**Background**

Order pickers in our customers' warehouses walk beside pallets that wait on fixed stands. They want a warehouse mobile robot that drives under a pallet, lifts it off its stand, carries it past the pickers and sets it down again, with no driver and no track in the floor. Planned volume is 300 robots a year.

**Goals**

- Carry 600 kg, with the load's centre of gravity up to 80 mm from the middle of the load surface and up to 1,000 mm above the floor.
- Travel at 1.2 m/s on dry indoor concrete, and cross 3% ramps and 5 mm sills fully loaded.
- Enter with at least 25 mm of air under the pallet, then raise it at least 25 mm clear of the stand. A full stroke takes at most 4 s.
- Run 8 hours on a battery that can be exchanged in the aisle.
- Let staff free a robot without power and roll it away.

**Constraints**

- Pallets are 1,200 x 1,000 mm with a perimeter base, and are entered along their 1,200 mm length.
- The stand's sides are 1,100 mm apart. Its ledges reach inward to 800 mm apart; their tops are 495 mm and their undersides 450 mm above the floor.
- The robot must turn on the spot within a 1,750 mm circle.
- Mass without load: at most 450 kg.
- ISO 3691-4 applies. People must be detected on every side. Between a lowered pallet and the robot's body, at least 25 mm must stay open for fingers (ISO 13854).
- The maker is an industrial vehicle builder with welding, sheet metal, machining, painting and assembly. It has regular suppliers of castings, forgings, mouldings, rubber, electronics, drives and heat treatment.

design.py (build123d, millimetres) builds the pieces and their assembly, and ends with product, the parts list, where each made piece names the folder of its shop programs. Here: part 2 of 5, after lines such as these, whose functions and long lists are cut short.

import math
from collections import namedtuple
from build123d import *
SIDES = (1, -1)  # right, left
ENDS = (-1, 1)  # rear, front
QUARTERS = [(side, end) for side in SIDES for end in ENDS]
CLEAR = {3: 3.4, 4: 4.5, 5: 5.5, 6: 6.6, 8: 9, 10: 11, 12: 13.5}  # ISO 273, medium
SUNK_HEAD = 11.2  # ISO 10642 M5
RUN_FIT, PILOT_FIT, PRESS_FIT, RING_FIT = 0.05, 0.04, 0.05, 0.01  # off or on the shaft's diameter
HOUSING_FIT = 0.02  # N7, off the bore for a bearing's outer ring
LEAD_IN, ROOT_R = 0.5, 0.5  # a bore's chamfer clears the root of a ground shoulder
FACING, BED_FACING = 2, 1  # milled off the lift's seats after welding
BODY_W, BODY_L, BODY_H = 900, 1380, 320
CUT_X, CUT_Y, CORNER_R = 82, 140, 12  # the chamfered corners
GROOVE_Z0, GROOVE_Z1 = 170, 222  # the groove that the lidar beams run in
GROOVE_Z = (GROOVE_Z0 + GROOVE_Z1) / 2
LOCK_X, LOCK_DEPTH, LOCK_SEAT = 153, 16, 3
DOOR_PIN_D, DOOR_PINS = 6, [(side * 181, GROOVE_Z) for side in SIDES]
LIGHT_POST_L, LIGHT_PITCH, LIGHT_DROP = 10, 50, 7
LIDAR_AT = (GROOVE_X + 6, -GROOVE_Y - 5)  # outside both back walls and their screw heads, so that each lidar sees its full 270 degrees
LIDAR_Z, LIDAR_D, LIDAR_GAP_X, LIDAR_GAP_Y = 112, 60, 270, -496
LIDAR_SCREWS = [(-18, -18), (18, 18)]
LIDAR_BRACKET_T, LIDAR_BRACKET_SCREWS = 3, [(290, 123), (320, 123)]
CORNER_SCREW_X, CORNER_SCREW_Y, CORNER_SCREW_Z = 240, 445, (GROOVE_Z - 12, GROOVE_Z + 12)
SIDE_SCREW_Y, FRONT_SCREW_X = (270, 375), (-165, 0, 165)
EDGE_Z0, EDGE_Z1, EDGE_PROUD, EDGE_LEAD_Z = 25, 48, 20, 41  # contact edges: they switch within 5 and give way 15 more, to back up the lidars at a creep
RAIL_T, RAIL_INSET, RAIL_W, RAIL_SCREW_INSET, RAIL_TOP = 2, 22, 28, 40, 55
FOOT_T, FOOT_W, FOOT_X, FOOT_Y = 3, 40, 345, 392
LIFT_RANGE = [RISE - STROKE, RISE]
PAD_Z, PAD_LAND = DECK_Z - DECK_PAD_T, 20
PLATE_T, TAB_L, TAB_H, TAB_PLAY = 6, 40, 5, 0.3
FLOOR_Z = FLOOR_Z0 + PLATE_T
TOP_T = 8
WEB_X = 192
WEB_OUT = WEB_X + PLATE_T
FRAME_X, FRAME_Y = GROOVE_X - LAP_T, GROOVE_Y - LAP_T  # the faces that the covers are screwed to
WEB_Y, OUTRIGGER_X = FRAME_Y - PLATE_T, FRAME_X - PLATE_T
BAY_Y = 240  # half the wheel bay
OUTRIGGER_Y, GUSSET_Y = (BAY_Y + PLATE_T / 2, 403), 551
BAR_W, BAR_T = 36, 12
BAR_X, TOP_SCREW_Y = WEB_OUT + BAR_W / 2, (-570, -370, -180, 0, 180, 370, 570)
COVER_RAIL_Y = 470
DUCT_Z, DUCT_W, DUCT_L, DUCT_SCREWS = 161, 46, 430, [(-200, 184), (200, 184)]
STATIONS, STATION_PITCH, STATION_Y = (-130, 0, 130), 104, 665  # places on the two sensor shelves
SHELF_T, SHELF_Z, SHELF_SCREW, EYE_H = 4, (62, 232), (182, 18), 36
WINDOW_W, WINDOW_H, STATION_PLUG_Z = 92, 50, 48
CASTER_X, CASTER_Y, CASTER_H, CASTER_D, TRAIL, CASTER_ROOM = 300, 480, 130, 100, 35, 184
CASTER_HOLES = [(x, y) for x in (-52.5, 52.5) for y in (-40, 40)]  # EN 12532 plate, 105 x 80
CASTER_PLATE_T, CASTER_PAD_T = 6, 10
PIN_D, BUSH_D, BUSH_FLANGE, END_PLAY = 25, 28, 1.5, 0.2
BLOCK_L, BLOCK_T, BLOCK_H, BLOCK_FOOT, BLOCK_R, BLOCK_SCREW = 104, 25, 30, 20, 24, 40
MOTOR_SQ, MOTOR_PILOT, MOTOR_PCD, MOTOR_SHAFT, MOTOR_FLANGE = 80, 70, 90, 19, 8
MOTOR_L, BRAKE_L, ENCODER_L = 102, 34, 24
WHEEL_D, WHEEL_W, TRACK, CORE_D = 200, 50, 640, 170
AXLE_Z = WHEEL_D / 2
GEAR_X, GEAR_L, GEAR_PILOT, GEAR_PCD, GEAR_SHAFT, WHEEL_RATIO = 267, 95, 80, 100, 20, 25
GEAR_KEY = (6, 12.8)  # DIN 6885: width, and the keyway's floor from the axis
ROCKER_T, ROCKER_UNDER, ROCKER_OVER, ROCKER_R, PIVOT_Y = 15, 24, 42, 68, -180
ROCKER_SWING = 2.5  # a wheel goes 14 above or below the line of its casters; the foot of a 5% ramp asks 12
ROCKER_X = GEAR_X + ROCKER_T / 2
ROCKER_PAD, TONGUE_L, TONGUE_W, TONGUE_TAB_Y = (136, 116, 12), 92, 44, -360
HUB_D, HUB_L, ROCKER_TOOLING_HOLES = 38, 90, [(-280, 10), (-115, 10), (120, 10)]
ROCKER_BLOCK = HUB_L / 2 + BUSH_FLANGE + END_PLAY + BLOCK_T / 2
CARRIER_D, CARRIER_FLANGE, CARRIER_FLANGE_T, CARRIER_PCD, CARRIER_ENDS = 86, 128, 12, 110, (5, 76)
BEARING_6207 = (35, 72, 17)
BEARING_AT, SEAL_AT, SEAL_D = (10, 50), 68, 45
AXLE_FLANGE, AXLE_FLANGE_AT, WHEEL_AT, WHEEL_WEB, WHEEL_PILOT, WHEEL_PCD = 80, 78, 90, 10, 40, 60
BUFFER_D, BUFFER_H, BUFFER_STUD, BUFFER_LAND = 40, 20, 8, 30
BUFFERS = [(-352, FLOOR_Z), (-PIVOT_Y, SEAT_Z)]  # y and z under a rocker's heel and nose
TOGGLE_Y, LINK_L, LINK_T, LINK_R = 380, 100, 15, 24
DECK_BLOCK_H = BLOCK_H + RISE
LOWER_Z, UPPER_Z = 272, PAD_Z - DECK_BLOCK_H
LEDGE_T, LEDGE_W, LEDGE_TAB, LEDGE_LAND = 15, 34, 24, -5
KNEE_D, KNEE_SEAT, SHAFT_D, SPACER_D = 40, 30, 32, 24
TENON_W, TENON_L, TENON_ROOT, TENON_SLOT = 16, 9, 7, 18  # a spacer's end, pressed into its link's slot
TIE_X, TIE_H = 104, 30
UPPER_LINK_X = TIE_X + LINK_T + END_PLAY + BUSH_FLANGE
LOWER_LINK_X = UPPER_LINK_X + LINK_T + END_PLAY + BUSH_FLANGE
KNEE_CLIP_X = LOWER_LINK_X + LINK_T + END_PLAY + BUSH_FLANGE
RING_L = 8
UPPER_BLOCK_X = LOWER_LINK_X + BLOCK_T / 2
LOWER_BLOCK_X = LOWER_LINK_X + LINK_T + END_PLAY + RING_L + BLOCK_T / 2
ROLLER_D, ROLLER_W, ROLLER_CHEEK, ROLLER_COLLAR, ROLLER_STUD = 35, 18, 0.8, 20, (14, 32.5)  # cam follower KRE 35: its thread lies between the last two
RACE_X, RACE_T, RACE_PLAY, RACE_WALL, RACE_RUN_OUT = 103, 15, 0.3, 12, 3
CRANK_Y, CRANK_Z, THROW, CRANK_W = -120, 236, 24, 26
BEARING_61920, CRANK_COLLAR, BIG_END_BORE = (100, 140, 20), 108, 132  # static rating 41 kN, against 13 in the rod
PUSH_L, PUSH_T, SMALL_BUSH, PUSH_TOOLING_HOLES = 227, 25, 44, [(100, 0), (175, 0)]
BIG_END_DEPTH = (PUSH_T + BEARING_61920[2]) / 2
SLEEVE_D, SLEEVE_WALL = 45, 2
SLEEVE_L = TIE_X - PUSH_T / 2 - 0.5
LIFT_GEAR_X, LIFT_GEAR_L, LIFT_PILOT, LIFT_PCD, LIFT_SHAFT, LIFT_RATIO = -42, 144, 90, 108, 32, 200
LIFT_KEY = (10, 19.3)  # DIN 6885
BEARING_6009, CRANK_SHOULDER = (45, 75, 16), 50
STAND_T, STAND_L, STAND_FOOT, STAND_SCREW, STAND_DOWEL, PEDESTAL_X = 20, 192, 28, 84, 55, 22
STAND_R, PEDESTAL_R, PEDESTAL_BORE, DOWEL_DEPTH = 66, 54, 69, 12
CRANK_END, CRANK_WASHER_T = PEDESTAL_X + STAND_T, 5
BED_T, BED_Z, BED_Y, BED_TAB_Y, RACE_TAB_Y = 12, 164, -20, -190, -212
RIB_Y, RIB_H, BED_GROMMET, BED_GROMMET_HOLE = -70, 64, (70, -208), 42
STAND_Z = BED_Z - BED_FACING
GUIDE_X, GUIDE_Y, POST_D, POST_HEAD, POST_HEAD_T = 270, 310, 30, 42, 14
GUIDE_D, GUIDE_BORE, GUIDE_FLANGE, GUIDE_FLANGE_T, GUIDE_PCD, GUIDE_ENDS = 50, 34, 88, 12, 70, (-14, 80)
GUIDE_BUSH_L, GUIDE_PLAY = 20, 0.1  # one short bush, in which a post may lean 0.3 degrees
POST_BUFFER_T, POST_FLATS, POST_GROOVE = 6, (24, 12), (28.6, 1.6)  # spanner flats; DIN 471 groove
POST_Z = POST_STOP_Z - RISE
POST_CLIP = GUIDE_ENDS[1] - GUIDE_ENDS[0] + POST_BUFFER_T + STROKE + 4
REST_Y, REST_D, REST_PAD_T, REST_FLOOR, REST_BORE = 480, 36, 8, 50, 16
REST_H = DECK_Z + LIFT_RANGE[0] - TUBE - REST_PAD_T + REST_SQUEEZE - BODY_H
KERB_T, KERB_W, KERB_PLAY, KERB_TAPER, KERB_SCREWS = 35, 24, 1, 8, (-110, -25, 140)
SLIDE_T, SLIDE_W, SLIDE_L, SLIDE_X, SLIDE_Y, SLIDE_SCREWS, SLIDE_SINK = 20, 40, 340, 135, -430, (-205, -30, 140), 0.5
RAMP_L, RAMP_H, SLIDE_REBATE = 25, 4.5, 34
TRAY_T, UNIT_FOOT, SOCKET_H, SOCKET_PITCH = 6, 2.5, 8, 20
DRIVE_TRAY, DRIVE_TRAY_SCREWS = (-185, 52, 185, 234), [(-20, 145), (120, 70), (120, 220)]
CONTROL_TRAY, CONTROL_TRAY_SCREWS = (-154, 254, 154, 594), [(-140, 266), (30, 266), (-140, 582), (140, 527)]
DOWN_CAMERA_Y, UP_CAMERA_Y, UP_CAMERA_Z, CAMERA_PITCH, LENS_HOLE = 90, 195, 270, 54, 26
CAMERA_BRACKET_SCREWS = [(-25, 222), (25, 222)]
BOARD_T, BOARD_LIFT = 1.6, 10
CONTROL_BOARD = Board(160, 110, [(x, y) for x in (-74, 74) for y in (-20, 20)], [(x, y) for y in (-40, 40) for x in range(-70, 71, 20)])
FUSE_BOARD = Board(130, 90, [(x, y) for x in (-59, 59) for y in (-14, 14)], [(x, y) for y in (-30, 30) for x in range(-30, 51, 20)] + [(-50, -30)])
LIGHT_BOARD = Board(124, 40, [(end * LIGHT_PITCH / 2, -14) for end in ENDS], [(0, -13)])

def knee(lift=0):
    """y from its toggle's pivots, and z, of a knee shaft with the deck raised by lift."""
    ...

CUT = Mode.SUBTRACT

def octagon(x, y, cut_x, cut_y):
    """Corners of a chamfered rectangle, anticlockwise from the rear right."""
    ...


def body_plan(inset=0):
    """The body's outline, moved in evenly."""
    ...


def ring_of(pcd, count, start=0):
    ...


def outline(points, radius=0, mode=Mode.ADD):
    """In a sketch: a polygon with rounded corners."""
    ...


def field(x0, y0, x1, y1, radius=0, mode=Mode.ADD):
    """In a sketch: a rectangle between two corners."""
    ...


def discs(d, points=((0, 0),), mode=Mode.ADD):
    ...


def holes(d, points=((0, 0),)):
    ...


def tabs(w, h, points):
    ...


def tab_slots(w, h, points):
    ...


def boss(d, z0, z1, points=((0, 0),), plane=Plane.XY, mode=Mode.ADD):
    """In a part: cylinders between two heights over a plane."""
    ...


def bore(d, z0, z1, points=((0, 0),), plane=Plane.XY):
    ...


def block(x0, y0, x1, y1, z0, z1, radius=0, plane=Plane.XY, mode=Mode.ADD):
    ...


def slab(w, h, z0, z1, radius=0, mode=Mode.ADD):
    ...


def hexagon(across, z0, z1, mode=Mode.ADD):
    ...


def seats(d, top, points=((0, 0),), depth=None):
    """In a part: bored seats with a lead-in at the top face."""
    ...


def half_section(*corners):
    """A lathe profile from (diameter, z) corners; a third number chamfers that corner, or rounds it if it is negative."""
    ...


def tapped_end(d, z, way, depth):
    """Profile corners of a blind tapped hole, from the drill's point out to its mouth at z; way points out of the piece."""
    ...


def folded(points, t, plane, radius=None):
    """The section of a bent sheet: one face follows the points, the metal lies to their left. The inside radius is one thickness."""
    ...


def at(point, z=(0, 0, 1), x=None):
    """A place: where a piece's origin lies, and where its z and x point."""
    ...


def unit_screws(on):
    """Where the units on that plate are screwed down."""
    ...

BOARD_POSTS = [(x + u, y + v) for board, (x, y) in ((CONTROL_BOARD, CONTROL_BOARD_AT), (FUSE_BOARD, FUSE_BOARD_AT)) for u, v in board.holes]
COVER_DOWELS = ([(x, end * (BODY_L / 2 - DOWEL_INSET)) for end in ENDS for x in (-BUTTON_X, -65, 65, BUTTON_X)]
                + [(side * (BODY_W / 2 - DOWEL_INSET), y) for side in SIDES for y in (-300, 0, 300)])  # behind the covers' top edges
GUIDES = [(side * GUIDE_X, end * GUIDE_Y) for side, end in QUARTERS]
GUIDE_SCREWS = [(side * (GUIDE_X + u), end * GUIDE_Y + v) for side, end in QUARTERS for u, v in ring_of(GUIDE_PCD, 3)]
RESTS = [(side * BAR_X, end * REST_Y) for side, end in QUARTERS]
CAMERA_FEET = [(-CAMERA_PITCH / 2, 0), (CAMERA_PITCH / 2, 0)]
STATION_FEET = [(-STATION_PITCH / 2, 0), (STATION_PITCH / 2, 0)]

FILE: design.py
def make_pivot_ledge():
    """Its seat is milled on the finished frame, all four in one plane, and ends short of the upper fillet weld to the web."""
    with BuildPart() as ledge:
        with BuildSketch():
            field(-LEDGE_W, -BLOCK_L / 2 - 4, 0, BLOCK_L / 2 + 4)
            tabs(2 * TAB_H, LEDGE_TAB, [(0, 0)])
            holes(10, [(LOWER_BLOCK_X - WEB_X, end * BLOCK_SCREW) for end in ENDS])
        extrude(amount=LEDGE_T)
        block(-LEDGE_W, -BLOCK_L, LEDGE_LAND, BLOCK_L, LEDGE_T - FACING, LEDGE_T, mode=CUT)
    return ledge.part


STAND_X = (LIFT_GEAR_X + STAND_T / 2, PEDESTAL_X + STAND_T / 2)
BED_LAND, BED_TOOLING_HOLES = CRANK_END + 2, [(side * 174, CRANK_Y) for side in SIDES]


def make_lift_bed():
    """The land under both stands is milled in one cut on the finished frame, so that their bores lie in line."""
    with BuildPart() as bed:
        with BuildSketch():
            field(-WEB_X, -BAY_Y, WEB_X, BED_Y)
            tabs(2 * TAB_H, TAB_L, [(side * WEB_X, BED_TAB_Y) for side in SIDES])
            for side in SIDES:
                outline([(side * 60, BED_Y), (side * WEB_X, BED_Y), (side * WEB_X, BED_Y - 45)], mode=CUT)
            field(-16, CRANK_Y - 36, 16, CRANK_Y + 74, 4, CUT)  # room under the push rod's big end
            tab_slots(RACE_T, LEDGE_TAB, [(side * (RACE_X + RACE_T / 2), RACE_TAB_Y) for side in SIDES])
            holes(BED_GROMMET_HOLE, [BED_GROMMET])
            holes(10, [(x, CRANK_Y + end * STAND_SCREW) for x in STAND_X for end in ENDS])
            holes(8, [(x, CRANK_Y - STAND_DOWEL) for x in STAND_X])
            holes(4, unit_screws("bed"))
            holes(CLEAR[8], BED_TOOLING_HOLES)
        extrude(amount=BED_T)
        block(-BED_LAND, -BAY_Y, BED_LAND, BED_Y, BED_T - BED_FACING, BED_T, mode=CUT)
    return bed.part


def make_bed_rib():
    """Under the bed's free edge, where the push rod's 13 kN tips the gearbox stand and the pedestal."""
    with BuildPart() as rib:
        with BuildSketch():
            Rectangle(2 * WEB_X, RIB_H)
            tabs(2 * TAB_H, TAB_L, [(side * WEB_X, 0) for side in SIDES])
        extrude(amount=PLATE_T)
    return rib.part


def make_top_bar():
    with BuildPart() as bar:
        with BuildSketch():
            Rectangle(2 * WEB_Y, BAR_W)
            holes(8, [(y, 0) for y in (*TOP_SCREW_Y, -REST_Y, REST_Y)])
            holes(19, [(PIVOT_Y + end * BLOCK_SCREW, 0) for end in ENDS])  # the driver's way to the rocker's inner block
        extrude(amount=BAR_T)
    return bar.part


def make_cover_rail():
    with BuildPart() as rail:
        with BuildSketch():
            field(BAY_Y - 8, GROOVE_Z0 - GROOVE_Z, COVER_RAIL_Y, GROOVE_Z1 - GROOVE_Z, 3)
            holes(5, [(y, 0) for y in SIDE_SCREW_Y] + [(CORNER_SCREW_Y, z - GROOVE_Z) for z in CORNER_SCREW_Z])
        extrude(amount=PLATE_T)
    return rail.part


def make_top_plate():
    """Its edge is the body's top rim."""
    with BuildPart() as plate:
        with BuildSketch():
            outline(body_plan(), CORNER_R)
            field(-WEB_X, -WEB_Y + 10, WEB_X, WEB_Y - 10, 20, CUT)
            for side in SIDES:
                field(side * 250, -BAY_Y + 10, side * 415, BAY_Y - 10, 20, CUT)
                for end in ENDS:
                    outline([(side * x, end * y) for x, y in ((255, 445), (410, 445), (410, 540), (360, 625), (280, 625), (255, 580))], 15, CUT)
            holes(GUIDE_D + 0.5, GUIDES)
            holes(8, COVER_DOWELS)
            holes(CLEAR[8], [(side * BAR_X, y) for side in SIDES for y in TOP_SCREW_Y] + RESTS)
            holes(6, GUIDE_SCREWS + [(side * FOOT_X, end * FOOT_Y) for side, end in QUARTERS])
        extrude(amount=TOP_T)
    return plate.part


# ---------------------------------------------------------------- wheel drives

def pillow_outline(length, foot, height, radius):
    """The side view of a pillow block about its bore."""
    with BuildSketch() as side:
        field(-length / 2, -height, length / 2, foot - height, 2)
        field(-radius, -height, radius, 0)
        Circle(radius)
        fillet([v for v in side.vertices() if abs(abs(v.X) - radius) < 0.01 and abs(v.Y - foot + height) < 0.01], 7)
    return side.sketch


def pivot_block(screw_hole, height):
    with BuildPart() as pillow:
        extrude(pillow_outline(BLOCK_L, BLOCK_FOOT, height, BLOCK_R), amount=BLOCK_T)
        bore(PIN_D, 0, BLOCK_T)
        chamfer([e for e in pillow.edges().filter_by(GeomType.CIRCLE) if abs(e.radius - PIN_D / 2) < 0.01], LEAD_IN)
        bore(screw_hole, 0, height, [(end * BLOCK_SCREW, BLOCK_T / 2) for end in ENDS], Plane.XZ)
        bore(6, -BLOCK_R, 0, [(0, BLOCK_T / 2)], Plane.XZ)  # set screw
    return pillow.part


def make_pivot_block():
    return pivot_block(CLEAR[10], BLOCK_H)


def make_deck_block():
    return pivot_block(10, DECK_BLOCK_H)


def make_rocker():
    """A bogie beam: it shares the load on its pivot 5 to 3 between the drive wheel and the rear caster. The sketch's origin is the axle."""
    (heel_y, heel), (nose_y, nose) = ((y, round(z + BUFFER_H - AXLE_Z + (abs(y - PIVOT_Y) + BUFFER_LAND / 2) * math.tan(math.radians(ROCKER_SWING)), 1)) for y, z in BUFFERS)
    top, tail, land = CASTER_H - AXLE_Z, ROCKER_PAD[1] / 2 - CASTER_Y, BUFFER_LAND / 2
    with BuildPart() as rocker:
        with BuildSketch() as side:
            outline([(nose_y + land, nose), (nose_y + land, top), (0, ROCKER_OVER), (PIVOT_Y - 30, ROCKER_OVER), (tail + TONGUE_L + 10, top), (tail, top), (tail, top - 18),
                     (heel_y - land, heel), (heel_y + land, heel), (heel_y + 60, -ROCKER_UNDER), (0, -ROCKER_UNDER), (nose_y - land, nose)])
            discs(2 * ROCKER_R)
            fillet([v for v in side.vertices() if abs(v.X) < ROCKER_R and abs(v.Y) > 1], 25)
            discs(HUB_D + 16, [(PIVOT_Y, 0)])
            tabs(LEDGE_TAB, 2 * TAB_H, [(TONGUE_TAB_Y, top)])
            holes(8, ring_of(CARRIER_PCD, 4))
            holes(CLEAR[6], ring_of(GEAR_PCD, 4, 45) + ROCKER_TOOLING_HOLES)
            holes(GEAR_PILOT)
            holes(HUB_D, [(PIVOT_Y, 0)])
        extrude(amount=ROCKER_T)
        chamfer([e for e in rocker.edges().filter_by(GeomType.CIRCLE) if round(2 * e.radius) in (GEAR_PILOT, HUB_D)], LEAD_IN)
    return rocker.part


def make_rocker_pad():
    """Carries a rear caster; its tongue is welded on the rocker's tail."""
    (w, length, t), beam = ROCKER_PAD, ROCKER_X - CASTER_X
    x, y = w / 2, length / 2
    with BuildPart() as pad:
        with BuildSketch():
            outline([(-x, -y), (x, -y), (x, y), (beam + TONGUE_W / 2, y + TONGUE_L), (beam - TONGUE_W / 2, y + TONGUE_L), (-x, y)], 12)
            tab_slots(ROCKER_T, LEDGE_TAB, [(beam, TONGUE_TAB_Y + CASTER_Y)])
            holes(10, CASTER_HOLES)
        extrude(amount=t)
    return pad.part


def rocker_hub(stock):
    d, half = HUB_D - 0.1, HUB_L / 2
    with BuildPart() as hub:
        revolve(half_section((BUSH_D - 2 * stock, -half, LEAD_IN + stock), (d, -half, LEAD_IN), (d, half, LEAD_IN), (BUSH_D - 2 * stock, half, LEAD_IN + stock)))
    return hub.part


def make_rocker_hub():
    return rocker_hub(0)


def make_rocker_pin():
    d, half = PIN_D - RUN_FIT, ROCKER_BLOCK + BLOCK_T / 2
    with BuildPart() as pin:
        revolve(half_section((0, -half), (d, -half, 1), (d, half, 1), (0, half)))
    return pin.part


def flat_ring(bore_d, d, t):
    with BuildPart() as ring:
        with BuildSketch():
            discs(d)
            holes(bore_d)
        extrude(amount=t)
    return ring.part


def make_bearing_spacer():
    """Between the inner rings, as long as the carrier's shoulder: the axle is pressed in through rings and spacer, not through the balls."""
    d, length = BEARING_6207[0], BEARING_AT[1] - BEARING_AT[0] - BEARING_6207[2]
    with BuildPart() as spacer:
        revolve(half_section((d + 0.2, 0, LEAD_IN), (d + 9, 0, LEAD_IN), (d + 9, length, LEAD_IN), (d + 0.2, length, LEAD_IN)))
    return spacer.part


def make_bearing_carrier():
    """Holds two 6207 bearings and the lip seal; its spigot shares the rocker's bore with the gearbox's pilot."""
    (z0, z1), seat, width, spigot = CARRIER_ENDS, BEARING_6207[1] - HOUSING_FIT, BEARING_6207[2], GEAR_PILOT - PILOT_FIT
    flange = ROCKER_T + CARRIER_FLANGE_T
    with BuildPart() as carrier:
        revolve(half_section((seat, z0, LEAD_IN), (spigot, z0, LEAD_IN), (spigot, ROCKER_T), (CARRIER_FLANGE, ROCKER_T, LEAD_IN), (CARRIER_FLANGE, flange, LEAD_IN),
                             (CARRIER_D, flange), (CARRIER_D, z1, 1), (seat, z1, 1), (seat, BEARING_AT[1]), (seat - 7, BEARING_AT[1]),
                             (seat - 7, BEARING_AT[0] + width), (seat, BEARING_AT[0] + width)))
        bore(CLEAR[8], ROCKER_T, flange, ring_of(CARRIER_PCD, 4))
        bore(CLEAR[6], ROCKER_T, flange, ring_of(GEAR_PCD, 4, 45))
    return carrier.part


def make_axle():
    """Hollow and keyed on the gearbox's shaft; a DIN 471 circlip holds it in its bearings."""
    seat, pilot, z0, z1 = BEARING_6207[0] + RING_FIT, WHEEL_PILOT - PILOT_FIT, CARRIER_ENDS[0], WHEEL_AT + 6
    clip, shoulder = BEARING_AT[0], BEARING_AT[1] + BEARING_6207[2]
    with BuildPart() as axle:
        revolve(half_section((GEAR_SHAFT, z0, LEAD_IN), (seat, z0, 1), (seat, clip - 1.6), (33, clip - 1.6), (33, clip), (seat, clip), (seat, shoulder),
                             (SEAL_D, shoulder, 1), (SEAL_D, AXLE_FLANGE_AT), (AXLE_FLANGE, AXLE_FLANGE_AT, LEAD_IN), (AXLE_FLANGE, WHEEL_AT, LEAD_IN),
                             (pilot, WHEEL_AT), (pilot, z1, 1), (GEAR_SHAFT, z1, LEAD_IN)))
        block(0, -GEAR_KEY[0] / 2, GEAR_KEY[1], GEAR_KEY[0] / 2, z0, z1, mode=CUT)
        bore(8, AXLE_FLANGE_AT, WHEEL_AT, ring_of(WHEEL_PCD, 6))
    return axle.part


# ---------------------------------------------------------------- lift

def link_bar(tail):
    """In a part: a link with two bushed eyes and the slot for its spacer's tenon, drawn on past the knee by tail."""
    with BuildSketch() as side:
        with Locations((tail / 2, 0)):
            SlotCenterToCenter(LINK_L + tail, 2 * LINK_R)
    extrude(side.sketch, amount=LINK_T)
    seats(BUSH_D, LINK_T, [(end * LINK_L / 2, 0) for end in ENDS])
    with BuildSketch(Plane.XY.offset(LINK_T - LEAD_IN)) as slot:
        SlotCenterToCenter(TENON_SLOT, TENON_W)
    extrude(slot.sketch, amount=LEAD_IN - TENON_L, mode=CUT)
    extrude(slot.sketch, amount=LEAD_IN, taper=-45, mode=CUT)
    bore(CLEAR[8], 0, LINK_T)


def make_toggle_link():
    with BuildPart() as link:
        link_bar(0)
    return link.part


def make_scissor_link():
    """A rear upper link of twice the length. Its tail rolls level with the lower pivot, so its head rises plumb
    and takes the toggles' thrust along the deck, up to 8.8 kN, off the guide posts."""
    with BuildPart() as link:
        link_bar(LINK_L)
        seats(ROLLER_COLLAR, LINK_T, [(1.5 * LINK_L, 0)])
    return link.part


def roller_track(stock):
    """Stands on the lift bed; the sketch's x is the robot's y. The roller presses up against the slot with 3.3 kN."""
    y0, y1 = (round(2 * knee(lift)[0]) - TOGGLE_Y + end * RACE_RUN_OUT for lift, end in zip(LIFT_RANGE[::-1], ENDS))
    r = round(ROLLER_D / 2) + RACE_WALL
    with BuildPart() as track:
        with BuildSketch():
            outline([(-BAY_Y + 2, BED_Z - r), (y1 + r, BED_Z - r), (y1 + r, LOWER_Z + r + 10), (y0 + 46, LOWER_Z + r + 10), (y0 - r, LOWER_Z + r - 6),
                     (y0 - r, LOWER_Z - r - 10), (-BAY_Y + 2, LOWER_Z - r - 16)], 16)
            field(-BAY_Y, 0, 0, BED_Z, mode=CUT)
            with Locations(((y0 + y1) / 2, LOWER_Z - RACE_PLAY / 2)):
                SlotCenterToCenter(y1 - y0, ROLLER_D + RACE_PLAY - 2 * stock, mode=CUT)
            tabs(LEDGE_TAB, 2 * TAB_H, [(RACE_TAB_Y, BED_Z)])
        extrude(amount=RACE_T)
    return track.part


def make_roller_track():
    return roller_track(0)


def turned_spacer(link_x):
    half = link_x + TENON_L
    with BuildPart() as spacer:
        revolve(half_section(*tapped_end(8, -half, -1, 18), (SPACER_D, -half, LEAD_IN), (SPACER_D, half, LEAD_IN), *tapped_end(8, half, 1, 18)[::-1]))
    return spacer.part


def link_spacer(link_x):
    """A torsion bar with a tenon at each end: it keeps two links in step under a load that lies to one side."""
    flat = (TENON_W + PRESS_FIT) / 2
    with BuildPart() as spacer:
        add(turned_spacer(link_x))
        for side, end in QUARTERS:
            block(side * flat, end * (link_x - TENON_ROOT), side * SPACER_D, end * (link_x + SPACER_D), -SPACER_D, SPACER_D, TENON_ROOT, Plane.YZ, CUT)
    return spacer.part


def make_lower_spacer():
    return link_spacer(LOWER_LINK_X)


def make_upper_spacer():
    return link_spacer(UPPER_LINK_X)


def cross_shaft(link_x, block_x):
    d, shoulder, half = PIN_D - RUN_FIT, link_x - BUSH_FLANGE - END_PLAY, block_x + BLOCK_T / 2
    with BuildPart() as shaft:
        revolve(half_section((0, -half), (d, -half, 1), (d, -shoulder, -ROOT_R), (SHAFT_D, -shoulder, LEAD_IN),
                             (SHAFT_D, shoulder, LEAD_IN), (d, shoulder, -ROOT_R), (d, half, 1), (0, half)))
    return shaft.part


def make_lower_shaft():
    return cross_shaft(LOWER_LINK_X, LOWER_BLOCK_X)


def make_upper_shaft():
    return cross_shaft(UPPER_LINK_X, UPPER_BLOCK_X)


def make_knee_shaft():
    """The push rod runs on its middle, the tie rods are pressed on its seats, the links run on its ends behind DIN 471 circlips."""
    d, seat, clip = PIN_D - RUN_FIT, KNEE_SEAT + PRESS_FIT, KNEE_CLIP_X
    half = [(KNEE_D - RUN_FIT, TIE_X, 1), (seat, TIE_X, -ROOT_R), (seat, TIE_X + LINK_T, LEAD_IN), (d, TIE_X + LINK_T, -ROOT_R),
            (d, clip), (23.9, clip), (23.9, clip + 1.3), (d, clip + 1.3), (d, clip + 5, 1), (0, clip + 5)]
    with BuildPart() as shaft:
        revolve(half_section(*[(c[0], -c[1], *c[2:]) for c in half[::-1]], *half))
    return shaft.part


def make_knee_sleeve():
    return flat_ring(SLEEVE_D - 2 * SLEEVE_WALL, SLEEVE_D, SLEEVE_L)


def make_thrust_ring():
    with BuildPart() as ring:
        revolve(half_section((PIN_D + 0.2, 0, LEAD_IN), (38, 0, LEAD_IN), (38, RING_L, LEAD_IN), (PIN_D + 0.2, RING_L, LEAD_IN)))
    return ring.part


def make_tie_rod():
    eyes = [(end * TOGGLE_Y, 0) for end in ENDS]
    with BuildPart() as rod:
        with BuildSketch() as side:
            Rectangle(2 * TOGGLE_Y, TIE_H)
            discs(KNEE_SEAT + 22, eyes)
            fillet([v for v in side.vertices() if abs(abs(v.Y) - TIE_H / 2) < 0.01], 10)
        extrude(amount=LINK_T)
        seats(KNEE_SEAT, LINK_T, eyes)
    return rod.part


def make_push_rod():
    with BuildPart() as rod:
        with BuildSketch() as side:
            field(0, -20, PUSH_L, 20)
            discs(BEARING_61920[1] + 20)
            discs(SMALL_BUSH + 20, [(PUSH_L, 0)])
            fillet([v for v in side.vertices() if abs(abs(v.Y) - 20) < 0.01], 40)
        extrude(amount=PUSH_T)
        bore(CLEAR[6], 0, PUSH_T, PUSH_TOOLING_HOLES)
        bore(BIG_END_BORE, 0, PUSH_T)
        seats(BEARING_61920[1] - HOUSING_FIT, PUSH_T, depth=BIG_END_DEPTH)
        seats(SMALL_BUSH, PUSH_T, [(PUSH_L, 0)])
    return rod.part


def eccentric(top):
    """The crank as turned: the big end bearing's collar and seat, and the stock for the hub up to top."""
    seat, half, back = BEARING_61920[0] + RING_FIT, CRANK_W / 2, -BEARING_61920[2] / 2
    with BuildPart() as disc:
        revolve(half_section((0, -half), (CRANK_COLLAR, -half, LEAD_IN), (CRANK_COLLAR, back), (seat, back), (seat, half, LEAD_IN), (0, half)))
        boss(seat - 2 * LEAD_IN, 0, top)
    return disc.part


def make_crank():
    """An eccentric, keyed on the lift gearbox's shaft; its hub runs in the pedestal's 6009 bearing."""
    seat, half = BEARING_6009[0] + RING_FIT, CRANK_W / 2
    with BuildPart() as crank:
        add(Pos(THROW, 0) * eccentric(half))
        boss(CRANK_SHOULDER, half, CRANK_END - BEARING_6009[2])
        boss(seat, half, CRANK_END)
        chamfer(crank.edges().filter_by(GeomType.CIRCLE).sort_by(Axis.Z)[-1], LEAD_IN)
        seats(LIFT_SHAFT, CRANK_END)
        block(0, -LIFT_KEY[0] / 2, LIFT_KEY[1], LIFT_KEY[0] / 2, -half, CRANK_END, mode=CUT)
    return crank.part


def lift_stand(radius):
    """In a part: an upright plate that is screwed and dowelled to the lift bed."""
    height = CRANK_Z - STAND_Z
    extrude(pillow_outline(STAND_L, STAND_FOOT, height, radius), amount=STAND_T)
    bore(CLEAR[10], height - STAND_FOOT, height, [(end * STAND_SCREW, STAND_T / 2) for end in ENDS], Plane.XZ)
    bore(8, height - DOWEL_DEPTH, height, [(-STAND_DOWEL, STAND_T / 2)], Plane.XZ)
    bore(7.8, height - DOWEL_DEPTH - 2, height, [(-STAND_DOWEL, STAND_T / 2)], Plane.XZ)


def make_gearbox_stand():
    with BuildPart() as stand:
        lift_stand(STAND_R)
        seats(LIFT_PILOT, STAND_T)
        bore(CLEAR[8], 0, STAND_T, ring_of(LIFT_PCD, 4, 45))
    return stand.part


def make_pedestal():
    with BuildPart() as stand:
        lift_stand(PEDESTAL_R)
        bore(PEDESTAL_BORE, 0, STAND_T)
        seats(BEARING_6009[1] - HOUSING_FIT, STAND_T, depth=BEARING_6009[2])
    return stand.part


def make_crank_washer():
    return flat_ring(CLEAR[12], CRANK_SHOULDER, CRANK_WASHER_T)


def make_guide_housing():
    z0, z1 = GUIDE_ENDS
    with BuildPart() as guide:
        revolve(half_section((GUIDE_BORE, z0, LEAD_IN), (GUIDE_D, z0, 1), (GUIDE_D, 0), (GUIDE_FLANGE, 0, LEAD_IN), (GUIDE_FLANGE, GUIDE_FLANGE_T, LEAD_IN),
                             (GUIDE_D, GUIDE_FLANGE_T), (GUIDE_D, z1, 1), (GUIDE_BORE, z1, LEAD_IN)))
        bore(CLEAR[6], 0, GUIDE_FLANGE_T, ring_of(GUIDE_PCD, 3))
    return guide.part


def turned_post():
    d, top, (groove, width) = POST_D - GUIDE_PLAY, PAD_Z - POST_Z, POST_GROOVE
    with BuildPart() as post:
        revolve(half_section((0, -POST_HEAD_T), (POST_HEAD, -POST_HEAD_T, LEAD_IN), (POST_HEAD, 0, LEAD_IN), (d, 0, -ROOT_R), (d, POST_CLIP), (groove, POST_CLIP),
                             (groove, POST_CLIP + width), (d, POST_CLIP + width), (d, top, 1), *tapped_end(10, top, 1, 20)[::-1]))
    return post.part


def make_guide_post():
    """With the deck off it hangs by a circlip, in reach of its screw; a spanner holds its flats."""
    top, (across_flats, length) = PAD_Z - POST_Z, POST_FLATS
    with BuildPart() as post:
        add(turned_post())
        for side in SIDES:
            block(side * across_flats / 2, -POST_D, side * POST_D, POST_D, top - length, top, mode=CUT)
    return post.part


def make_post_buffer():
    """On a post's head, it meets the guide housing at the top of the stroke, and gives the last 0.5 to the crank's dead centre."""
    return flat_ring(POST_D + 1, POST_HEAD + 1, POST_BUFFER_T)


def make_rest_pillar():
    with BuildPart() as pillar:
        revolve(half_section((CLEAR[8], 0), (REST_D, 0, LEAD_IN), (REST_D, REST_H, LEAD_IN), (REST_BORE, REST_H, LEAD_IN), (REST_BORE, REST_FLOOR), (CLEAR[8], REST_FLOOR)))
    return pillar.part


def make_rest_pad():
    return flat_ring(REST_BORE + 1, REST_D - 1, REST_PAD_T)


# ---------------------------------------------------------------- trays, brackets and boards

def make_battery_slide():
    """Its ramped tongue reaches out over the contact edge to the door's face. The sketch is its side view."""
    tip, under = -BODY_L / 2 - SLIDE_Y, EDGE_Z1 + 1 - FLOOR_Z
    with BuildPart() as slide:
        with BuildSketch() as side:
            outline([(SLIDE_L / 2, 0), (SLIDE_L / 2, SLIDE_T), (tip + RAMP_L, SLIDE_T), (tip, SLIDE_T - RAMP_H), (tip, under), (tip + SLIDE_REBATE, under), (tip + SLIDE_REBATE, 0)])
            fillet(side.vertices().sort_by_distance((tip + SLIDE_REBATE, under, 0))[0], 9)
        extrude(amount=SLIDE_W)
        with Locations(*[at((x, SLIDE_T, SLIDE_W / 2), (0, 1, 0)) for x in SLIDE_SCREWS]):
            CounterSinkHole(CLEAR[5] / 2, SUNK_HEAD / 2 + SLIDE_SINK, counter_sink_angle=90)
    return slide.part


def make_battery_guide():
    """Leads the pack onto its plug; +y is toward the pack, and the rear end is tapered."""
    x, y = SLIDE_L / 2, KERB_W / 2
    with BuildPart() as guide:
        with BuildSketch():
            outline([(-x, -y), (x, -y), (x, y), (40 - x, y), (-x, y - KERB_TAPER)], 3)
            holes(CLEAR[5], [(u, 0) for u in KERB_SCREWS])
        extrude(amount=KERB_T)
    return guide.part


def make_cable_duct():
    """Carries the harness along a web, over the wheel drive; y = 0 is the web."""
    with BuildPart() as duct:
        extrude(folded([(0, DUCT_Z + 32), (0, DUCT_Z), (DUCT_W, DUCT_Z), (DUCT_W, DUCT_Z + 15)], RAIL_T, Plane.YZ), amount=DUCT_L / 2, both=True)
        bore(CLEAR[5], -RAIL_T, 0, DUCT_SCREWS, Plane.XZ)
    return duct.part


def make_drive_tray():
    with BuildPart() as tray:
        with BuildSketch():
            field(*DRIVE_TRAY, 8)
            holes(CLEAR[6], DRIVE_TRAY_SCREWS)
            holes(LENS_HOLE, [(0, DOWN_CAMERA_Y)])
            holes(4, unit_screws("drive tray") + [(0, DOWN_CAMERA_Y + y) for y, _ in CAMERA_FEET])
        extrude(amount=TRAY_T)
    return tray.part


def make_control_tray():
    with BuildPart() as tray:
        with BuildSketch():
            field(*CONTROL_TRAY, 8)
            holes(CLEAR[6], CONTROL_TRAY_SCREWS)
            holes(4, unit_screws("control tray"))
            holes(3, BOARD_POSTS)
        extrude(amount=TRAY_T)
    return tray.part


def make_sensor_shelf():
    """z = 0 is the shelf's top, y = 0 the front wall."""
    with BuildPart() as shelf:
        extrude(folded([(0, 27), (0, -SHELF_T), (70, -SHELF_T)], SHELF_T, Plane.YZ), amount=WEB_X, both=True)
        bore(4, -SHELF_T, 0, [(x + u, STATION_Y - FRAME_Y) for x in STATIONS for u, _ in STATION_FEET])
        bore(CLEAR[5], -SHELF_T, 0, [(side * SHELF_SCREW[0], SHELF_SCREW[1]) for side in SIDES], Plane.XZ)
    return shelf.part


def make_camera_bracket():
    """Holds the upper marker camera under its shelf; y = 0 is the front bulkhead."""
    top, y = UP_CAMERA_Z + SHELF_T, UP_CAMERA_Y - BAY_Y
    with BuildPart() as bracket:
        extrude(folded([(0, CAMERA_BRACKET_SCREWS[0][1] - 12), (0, top), (y - 25, top)], SHELF_T, Plane.YZ), amount=38, both=True)
        bore(LENS_HOLE, UP_CAMERA_Z, top, [(0, y)])
        bore(4, UP_CAMERA_Z, top, [(x, y) for x, _ in CAMERA_FEET])
        bore(CLEAR[5], 0, SHELF_T, CAMERA_BRACKET_SCREWS, Plane.XZ)
    return bracket.part


def make_lidar_bracket():
    """A shelf under the lidar, and a shield behind it whose wings close the gap in the groove; the origin is the middle of the lidar's base."""
    (x, y), t = LIDAR_AT, LIDAR_BRACKET_T
    back, left, top = -GUSSET_Y - PLATE_T / 2 - y, LIDAR_GAP_X + 5 - x, GROOVE_Z1 - 3 - LIDAR_Z
    with BuildPart() as bracket:
        extrude(folded([(-28, -t), (back, -t), (back, 35)], t, Plane.YZ.offset(left)), amount=28 - left)
        right, foot = FRAME_X - t - x, GROOVE_Z0 + 3 - LIDAR_Z
        wings = [(left - 2, -FRAME_Y - y), (left - 2, back), (right, back), (right, LIDAR_GAP_Y - y)]
        extrude(folded(wings[::-1], t, Plane.XY.offset(foot)), amount=top - foot)
        block(left + 16, 35, right - 18, foot, -back, t - back, plane=Plane.XZ)
        with BuildSketch(Plane.XY.offset(-t)):
            field(left - 10, -40, -30, back - 24, 5)
            outline([(8, -28), (28, -28), (28, -8)])
        extrude(amount=t, mode=CUT)
        bore(CLEAR[4], -t, 0, LIDAR_SCREWS)
        bore(CLEAR[5], -back, t - back, [(u - x, v - LIDAR_Z) for u, v in LIDAR_BRACKET_SCREWS], Plane.XZ)
    return bracket.part


def bare_board(board):
    with BuildPart() as laminate:
        slab(board.length, board.width, 0, BOARD_T)
        bore(3.2, 0, BOARD_T, board.holes)
    return laminate.part


def make_control_board():
    return bare_board(CONTROL_BOARD)


def make_fuse_board():
    return bare_board(FUSE_BOARD)


def make_light_board():
    return bare_board(LIGHT_BOARD)


# ---------------------------------------------------------------- bought: fasteners and bearings

CAP_HEAD = {3: (5.5, 2.5), 4: (7, 3), 5: (8.5, 4), 6: (10, 5), 8: (13, 6), 10: (16, 8), 12: (18, 10)}  # ISO 4762: head, key
BUTTON_HEAD = {5: (9.5, 2.75, 3), 8: (14, 4.4, 5), 10: (17.5, 5.5, 6)}  # ISO 7380: head, height, key


def make_cap_screw(d, length):
    head, key = CAP_HEAD[d]
    with BuildPart() as screw:
        revolve(half_section((0, -length), (d, -length, 0.1 * d), (d, 0), (head, 0), (head, d), (0, d)))
        hexagon(key, 0.45 * d, d, CUT)
    return screw.part


def make_button_screw(d, length):
    head, height, key = BUTTON_HEAD[d]
    with BuildPart() as screw:
        boss(head, 0, height)
        fillet(screw.edges().sort_by(Axis.Z)[-1], 0.85 * height)
        boss(d, -length, 0)
        hexagon(key, 0.4 * height, height, CUT)
    return screw.part


def make_countersunk_screw(length):
    with BuildPart() as screw:  # ISO 10642 M5
        revolve(half_section((0, -length), (5, -length, 0.5), (5, -3.1), (SUNK_HEAD, 0), (0, 0)))
        hexagon(3, -2.2, 0, CUT)
    return screw.part


def make_set_screw():
    with BuildPart() as screw:  # ISO 4026 M6x10
        revolve(half_section((0, -10), (6, -10, 1), (6, 0), (0, 0)))
        hexagon(3, -3, 0, CUT)
    return screw.part


def make_dowel():
    with BuildPart() as pin:  # ISO 2338 8x20
        revolve(half_section((0, 0), (8, 0, 0.8), (8, 20, 0.8), (0, 20)))
    return pin.part


def make_weld_stud():
    with BuildPart() as stud:  # ISO 13918 PT M4 x 10
        revolve(half_section((0, 0), (4, 0), (4, 10, 0.4), (0, 10)))
    return stud.part

def make_weld_bush():
    with BuildPart() as bush:  # ISO 13918 IT M3, 6 x 10
        boss(6, 0, LIGHT_POST_L)
        bore(3, LIGHT_POST_L - 6.5, LIGHT_POST_L)
    return bush.part


def make_door_pin():
    with BuildPart() as pin:  # ISO 13918 UT 6 x 25
        revolve(half_section((0, 0), (DOOR_PIN_D, 0), (DOOR_PIN_D, 25, 1), (0, 25)))
    return pin.part


def make_rocker_buffer():
    with BuildPart() as buffer:
        revolve(half_section((0, -BUFFER_STUD), (8, -BUFFER_STUD, 0.8), (8, 0), (BUFFER_D, 0), (BUFFER_D, BUFFER_H, 1), (0, BUFFER_H)))
    return buffer.part


def make_nut(d, across, height, collar=0):
    with BuildPart() as nut:
        hexagon(across, 0, height)
        if collar:
            boss(across - 1.5, height, height + collar)
        bore(d, 0, height + collar)
    return nut.part


def make_roller_nut():
    """The flange spans the link's bore for the eccentric collar."""
    with BuildPart() as nut:  # DIN 6923 M16 x 1.5
        revolve(half_section((0, 0), (34.5, 0), (34.5, 2.4), (23, 5), (0, 5)))
        hexagon(24, 0, 16)
        bore(16, 0, 16)
    return nut.part


def make_hex_spacer(d, across, length, stud):
    """Male below, female above."""
    with BuildPart() as spacer:
        hexagon(across, 0, length)
        boss(d, -stud, 0)
        bore(d, length - 2.2 * d, length)
    return spacer.part


def make_circlip(groove, outside, t):
    with BuildPart() as clip:  # DIN 471
        with BuildSketch():
            discs(outside, [(-0.6, 0)])
            discs(5, [(outside / 2 - 1, end * 4) for end in ENDS])
            holes(groove)
            holes(2, [(outside / 2 - 0.6, end * 4) for end in ENDS])
            field(0, -1.8, outside, 1.8, mode=CUT)
        extrude(amount=t)
    return clip.part


def make_flanged_bush():
    with BuildPart() as bush:
        revolve(half_section((PIN_D, -BUSH_FLANGE, LEAD_IN), (35, -BUSH_FLANGE), (35, 0), (BUSH_D + 0.04, 0), (BUSH_D + 0.04, LINK_T, LEAD_IN), (PIN_D, LINK_T)))
    return bush.part


def make_bush(bore_d, d, length):
    with BuildPart() as bush:  # ISO 3547
        revolve(half_section((bore_d, 0, LEAD_IN), (d + 0.04, 0, LEAD_IN), (d + 0.04, length, LEAD_IN), (bore_d, length, LEAD_IN)))
    return bush.part


def make_inner_ring(bore_d, d, width):
    land = bore_d + 0.32 * (d - bore_d)
    with BuildPart() as ring:
        revolve(half_section((bore_d, 0, 1), (land, 0), (land, width), (bore_d, width, 1)))
    return ring.part


def make_outer_ring(bore_d, d, width):
    """With balls and seals, which stand back from its faces."""
    land, rim = bore_d + 0.32 * (d - bore_d) + 0.1, d - 0.28 * (d - bore_d)
    with BuildPart() as ring:
        revolve(half_section((land, 0.6), (rim, 0.6), (rim, 0), (d, 0, 1), (d, width, 1), (rim, width), (rim, width - 0.6), (land, width - 0.6)))
    return ring.part


def make_roller_stud():
    """z = 0 is the link's inner face. The collar's eccentricity of 1, which sets the roller to its track, isn't drawn"""
    back = -ROLLER_CHEEK - ROLLER_W
    with BuildPart() as stud:
        boss(27.6, back - ROLLER_CHEEK, back)
        boss(20.4, back, -ROLLER_CHEEK)
        boss(27.6, -ROLLER_CHEEK, 0)
        boss(ROLLER_COLLAR - PILOT_FIT, 0, ROLLER_STUD[0])
        boss(16, *ROLLER_STUD)
        hexagon(8, back - ROLLER_CHEEK, back + 5, CUT)
    return stud.part


def make_roller_ring():
    z0, z1 = 0.05 - ROLLER_CHEEK - ROLLER_W, -0.05 - ROLLER_CHEEK
    with BuildPart() as ring:
        revolve(half_section((20.46, z0), (ROLLER_D, z0, 0.6), (ROLLER_D, z1, 0.6), (20.46, z1)))
    return ring.part


def make_lip_seal():
    d = BEARING_6207[1]
    with BuildPart() as seal:  # DIN 3760 A 45 x 72 x 8
        revolve(half_section((SEAL_D, 2), (SEAL_D + 5, 2), (SEAL_D + 7, 6), (d - 5, 6), (d - 5, 0), (d, 0, LEAD_IN), (d, 8), (SEAL_D + 2, 8), (SEAL_D, 4)))
    return seal.part


def make_grommet(d, plate):
    half = plate / 2
    with BuildPart() as grommet:
        revolve(half_section((d - 5, -half - 2, 1), (d + 6, -half - 2, 1), (d + 6, -half), (d, -half), (d, half), (d + 6, half), (d + 6, half + 2, 1), (d - 5, half + 2, 1)))
    return grommet.part


# ---------------------------------------------------------------- bought: motors, gearboxes and wheels

MOTOR_PLUG_X, SAFE_PLUG_Y = MOTOR_SQ / 2 + 10, 11
MOTOR_PLUG_Z = {"Motor stator": -82, "Motor brake": -122, "Motor encoder": -152}


def motor_barrel(z0, z1, plug_z):
    """In a part: the motor's square body, with its corners left free for the screws, and a socket."""
    with BuildSketch(Plane.XY.offset(z0)) as section:
        outline(octagon(MOTOR_SQ / 2, MOTOR_SQ / 2, 15, 15))
        holes(17, ring_of(MOTOR_PCD, 4, 45))
    extrude(section.sketch, amount=z1 - z0)
    boss(14, MOTOR_SQ / 2, MOTOR_PLUG_X, [(0, plug_z)], Plane.YZ)


def make_motor_stator():
    """z = 0 is the flange's face, and the shaft points to +z."""
    with BuildPart() as stator:
        motor_barrel(-MOTOR_L, -MOTOR_FLANGE, MOTOR_PLUG_Z["Motor stator"])
        slab(MOTOR_SQ, MOTOR_SQ, -MOTOR_FLANGE, 0, 6)
        boss(MOTOR_PILOT - PILOT_FIT, 0, 3)
        bore(CLEAR[6], -MOTOR_FLANGE, 0, ring_of(MOTOR_PCD, 4, 45))
        bore(20.06, -MOTOR_L, 3)
        bore(45, 14 - MOTOR_L, -14)
    return stator.part


def make_motor_rotor():
    """Shaft with its key, magnet drum, brake disc and code disc."""
    back = -MOTOR_L - BRAKE_L
    with BuildPart() as rotor:
        boss(MOTOR_SHAFT - PILOT_FIT, 3, 35)
        block(0, -3, 12, 3, 8, 33)
        boss(20, -MOTOR_L, 3)
        boss(44, 14.2 - MOTOR_L, -14.2)
        boss(12, back - 12, -MOTOR_L)
        boss(56, -MOTOR_L - 8, -MOTOR_L - 3)
        boss(40, back - 12, back - 10)
    return rotor.part


def make_motor_brake():
    with BuildPart() as brake:
        motor_barrel(-MOTOR_L - BRAKE_L, -MOTOR_L, MOTOR_PLUG_Z["Motor brake"])
        bore(13, -MOTOR_L - BRAKE_L, -MOTOR_L)
        bore(58, -MOTOR_L - 8.3, -MOTOR_L - 2.7)
    return brake.part


def make_motor_encoder():
    front = -MOTOR_L - BRAKE_L
    with BuildPart() as encoder:
        motor_barrel(front - ENCODER_L, front, MOTOR_PLUG_Z["Motor encoder"])
        boss(10, MOTOR_SQ / 2, MOTOR_PLUG_X, [(SAFE_PLUG_Y, MOTOR_PLUG_Z["Motor encoder"])], Plane.YZ)  # the sine and cosine output for safe speed
        bore(46, front - 15, front)
    return encoder.part


def gear_case_inside(length, ring, journal):
    """In a part: the motor adapter, and the rooms of the input hub, the gear stages and the output shaft."""
    slab(MOTOR_SQ, MOTOR_SQ, -length, 36 - length, 6)
    bore(MOTOR_PILOT, -length, 4 - length)
    bore(6, -length, 15 - length, ring_of(MOTOR_PCD, 4, 45))
    bore(36.06, -length, 40 - length)
    bore(46.06, 25.95 - length, 36.05 - length)
    bore(ring, 40 - length, -16)
    bore(journal + 0.06, -16, 5)


def make_wheel_gear_case():
    """z = 0 is the output face."""
    with BuildPart() as case:
        boss(90, 36 - GEAR_L, -12)
        slab(90, 90, -12, 0, 6)
        boss(GEAR_PILOT - PILOT_FIT, 0, 3)
        gear_case_inside(GEAR_L, 72, 30)
        bore(6, -12, 0, ring_of(GEAR_PCD, 4, 45))
    return case.part


def make_lift_gear_case():
    with BuildPart() as case:
        boss(120, 36 - LIFT_GEAR_L, 0)
        boss(LIFT_PILOT - PILOT_FIT, 0, 5)
        gear_case_inside(LIFT_GEAR_L, 92, 40)
        bore(8, -18, 0, ring_of(LIFT_PCD, 4, 45))
    return case.part


def make_gear_input():
    """The keyed hub and first sun shaft; z = 0 is the motor's flange."""
    with BuildPart() as hub:
        boss(36, 5, 40)
        boss(46, 26, 36)  # its bearing
        boss(14, 40, 52)
        bore(MOTOR_SHAFT, 5, 36)
        block(0, -3, 12.3, 3, 5, 36, mode=CUT)
    return hub.part


def gear_output(length, ring, journal, shoulder, shaft, tip, key):
    """In a part: the planet carrier and its keyed shaft."""
    boss(ring - 2, 40.3 - length, -16.2)
    bore(15, 40 - length, 53 - length)
    boss(journal, -17, shoulder)
    boss(shaft - PILOT_FIT, shoulder, tip)
    block(0, (PILOT_FIT - key[0]) / 2, key[1] - 0.3, (key[0] - PILOT_FIT) / 2, shoulder + 3, tip - 3)


def make_wheel_gear_output():
    with BuildPart() as carrier:
        gear_output(GEAR_L, 72, 30, 4, GEAR_SHAFT, 42, GEAR_KEY)
    return carrier.part


LIFT_SHAFT_END = CRANK_END - 2 - LIFT_GEAR_X


def make_lift_gear_output():
    with BuildPart() as carrier:
        gear_output(LIFT_GEAR_L, 92, 40, -CRANK_W / 2 - LIFT_GEAR_X, LIFT_SHAFT, LIFT_SHAFT_END, LIFT_KEY)
        bore(12, LIFT_SHAFT_END - 24, LIFT_SHAFT_END)
    return carrier.part


def make_wheel_core():
    """Its hub is a bell over the bearing carrier, so that the tread lies over the outer bearing."""
    half, hub, bell, rim = WHEEL_W / 2, GEAR_X + WHEEL_AT - TRACK / 2, CARRIER_D + 6, CORE_D - 16
    with BuildPart() as core:
        revolve(half_section((WHEEL_PILOT, hub, LEAD_IN), (bell, hub, 2), (bell, half - WHEEL_WEB, 3), (rim, half - WHEEL_WEB, 4), (rim, -half), (CORE_D, -half), (CORE_D, half),
                             (bell + 16, half, 3), (bell + 16, hub + WHEEL_WEB, 4), (WHEEL_PILOT, hub + WHEEL_WEB)))
        bore(CLEAR[8], hub, hub + WHEEL_WEB, ring_of(WHEEL_PCD, 6))
    return core.part


def make_wheel_tread():
    with BuildPart() as tread:
        Cylinder(WHEEL_D / 2, WHEEL_W)
        fillet(tread.edges().filter_by(GeomType.CIRCLE), 5)
        Hole(CORE_D / 2)
    return tread.part


def make_caster_plate():
    """The origin of a caster's plate and fork is on the floor, under the swivel."""
    with BuildPart() as plate:
        slab(135, 110, CASTER_H - CASTER_PLATE_T, CASTER_H, 12)
        boss(60, CASTER_H - 20, CASTER_H)
        boss(68, CASTER_H - 18, CASTER_H - 12)  # the ball race
        bore(CLEAR[10], 0, CASTER_H, CASTER_HOLES)
    return plate.part


def make_caster_fork():
    crown, axle = CASTER_H - 26, CASTER_D / 2
    with BuildPart() as fork:
        with BuildSketch(Plane.YZ):
            outline([(28, crown), (-30, crown), (-TRAIL - 16, axle), (-TRAIL + 13, axle - 9)])
            discs(33, [(-TRAIL, axle)])
        extrude(amount=29, both=True)
        block(-23, -100, 23, 100, 0, crown, mode=CUT)
        boss(86, crown, CASTER_H - CASTER_PLATE_T - 1)
        bore(60.1, CASTER_H - 20.05, CASTER_H)
        bore(68.1, CASTER_H - 18.05, CASTER_H - 11.95)
        boss(15, -34, 34, [(-TRAIL, axle)], Plane.YZ)
    return fork.part


def make_caster_wheel():
    with BuildPart() as wheel:
        revolve(half_section((15.06, -22.8), (32, -22.8), (36, -14), (72, -14), (76, -20), (CASTER_D, -20, 3), (CASTER_D, 20, 3), (76, 20), (72, 14), (36, 14), (32, 22.8), (15.06, 22.8)))
    return wheel.part


# ---------------------------------------------------------------- bought: electrics

BARREL_L = 34  # of a panel fitting, behind the face that it bears on


def make_stop_button():
    with BuildPart() as button:
        boss(40, 14, 26)
        fillet(button.edges().sort_by(Axis.Z)[-1], 7)
        boss(29, 0, 8)
        boss(22, -BARREL_L, 14)
    return button.part


def make_push_button():
    with BuildPart() as button:
        revolve(half_section((0, -BARREL_L), (22, -BARREL_L), (22, 0), (29, 0), (29, 3, 1.5), (21, 3), (21, 1.5), (19, 1.5), (19, 3.5, 0.8), (0, 3.5)))
    return button.part


def make_rotary_knob():
    with BuildPart() as knob:
        boss(22, -BARREL_L, 0)
        boss(27, 0, 6)
        slab(11, 34, 6, 22, 5)
    return knob.part


def make_isolator_block():
    """The isolator's contacts, which screw onto its barrel behind the panel."""
    with BuildPart() as contacts:
        slab(32, 56, 0, 40, 3)
        bore(22, 0, BARREL_L - 1)
    return contacts.part


def make_charging_socket():
    with BuildPart() as socket:
        revolve(half_section((0, -BARREL_L), (30, -BARREL_L), (30, 0), (44, 0), (44, 4), (40, 4), (40, 16, 1.5), (30, 16), (30, 5), (0, 5)))
        boss(9, 5, 14, ring_of(14, 2))
        bore(5, 6, 14, ring_of(14, 2))  # sleeved contacts
        block(-2, 12.5, 2, 16, 5, 16)  # its key
    return socket.part


def make_loudspeaker():
    with BuildPart() as speaker:
        revolve(half_section((0, -BARREL_L), (30, -BARREL_L), (30, 0), (44, 0), (44, 16, 2), (0, 16)))
        bore(4, 12, 16, ring_of(28, 10) + ring_of(13, 5))
    return speaker.part


def make_lock_cup():
    with BuildPart() as cup:
        revolve(half_section((8.5, -LOCK_DEPTH), (22, -LOCK_DEPTH), (22, 0), (31, 0), (31, 3, 2), (17, 3), (17, -LOCK_SEAT), (8.5, -LOCK_SEAT)))
    return cup.part


def make_lift_lamp():
    with BuildPart() as lamp:
        boss(20, 0, 9)
        fillet(lamp.edges().sort_by(Axis.Z)[-1], 7)
        boss(12, -20, 0)
    return lamp.part


def make_antenna():
    with BuildPart() as antenna:
        slab(32, 18, 0, GROOVE_Z1 - GROOVE_Z0 - 2, 6)
        fillet(antenna.edges().group_by(Axis.Z)[-1], 2)
        boss(12, -16, 0)
    return antenna.part


SWITCH_REACH = GUIDE_X - POST_HEAD / 2 - 2 - WEB_OUT


def make_lift_switch():
    """An M12 inductive switch, 2 from a guide post's head; its front nut bears at z = 0."""
    with BuildPart() as switch:
        boss(12, -14, SWITCH_REACH)
        hexagon(17, 0, 4)
    return switch.part


def make_lidar():
    r, neck = LIDAR_D / 2, GROOVE_Z0 - 6 - LIDAR_Z
    with BuildPart() as lidar:
        with BuildSketch():
            RectangleRounded(LIDAR_D, LIDAR_D, 5)
            field(0, -r, r, 0, mode=CUT)
            Circle(r)
        extrude(amount=neck)
        revolve(half_section((0, neck), (LIDAR_D - 1, neck), (LIDAR_D - 1, neck + 14), (LIDAR_D - 10, neck + 16), (LIDAR_D - 2, neck + 46), (LIDAR_D - 2, neck + 53, 2), (0, neck + 53)))
        boss(12, -r - 6, -r, [(-14, 38), (6, 38)], Plane.YZ)
        bore(4, 0, 8, LIDAR_SCREWS)
    return lidar.part


def station_foot():
    """In a part: the foot, stem and rear socket of a unit on a sensor shelf, which looks toward +y."""
    slab(STATION_PITCH + 14, 24, 0, UNIT_FOOT, 4)
    bore(CLEAR[4], 0, UNIT_FOOT, STATION_FEET)
    block(-20, -12, 20, 4, UNIT_FOOT, STATION_PLUG_Z + 8, 3)


def make_depth_camera():
    with BuildPart() as camera:
        station_foot()
        block(-45, EYE_H - 12.5, 45, EYE_H + 12.5, -19, 6, 12, Plane.XZ)
        bore(11, -19, -17, [(x, EYE_H) for x in (-30, -12, 20, 33)], Plane.XZ)
    return camera.part


def make_navigation_camera():
    with BuildPart() as camera:
        boss(30, -19, -4, [(0, EYE_H)], Plane.XZ)
        fillet(camera.edges().sort_by(Axis.Y)[-1], 9)
        station_foot()
        block(-22, EYE_H - 22, 22, EYE_H + 22, -6, 10, 4, Plane.XZ)
    return camera.part


def make_screen():
    with BuildPart() as screen:
        station_foot()
        block(-45, EYE_H - 28, 45, EYE_H + 28, -20, -4, 3, Plane.XZ)
        block(-40, EYE_H - 23, 40, EYE_H + 23, -20, -19, 1, Plane.XZ, CUT)
    return screen.part


CONTACT_L, CONTACT_W, CONTACT_Y, CONTACT_Z = 76, 14, 16, (EYE_H - 11, EYE_H + 11)  # 3 behind the insulator's face, so that no flat steel bridges them


def make_charging_block():
    with BuildPart() as insulator:
        station_foot()
        block(-44, EYE_H - 23, 44, EYE_H + 23, -24, 6, 5, Plane.XZ)
        for z in CONTACT_Z:
            block(-CONTACT_L / 2, z - CONTACT_W / 2, CONTACT_L / 2, z + CONTACT_W / 2, -24, -CONTACT_Y, 3, Plane.XZ, CUT)
            block(-CONTACT_L / 2 - 2, z - CONTACT_W / 2 - 2, CONTACT_L / 2 + 2, z + CONTACT_W / 2 + 2, -CONTACT_Y, 2 - CONTACT_Y, 3, Plane.XZ, CUT)
    return insulator.part
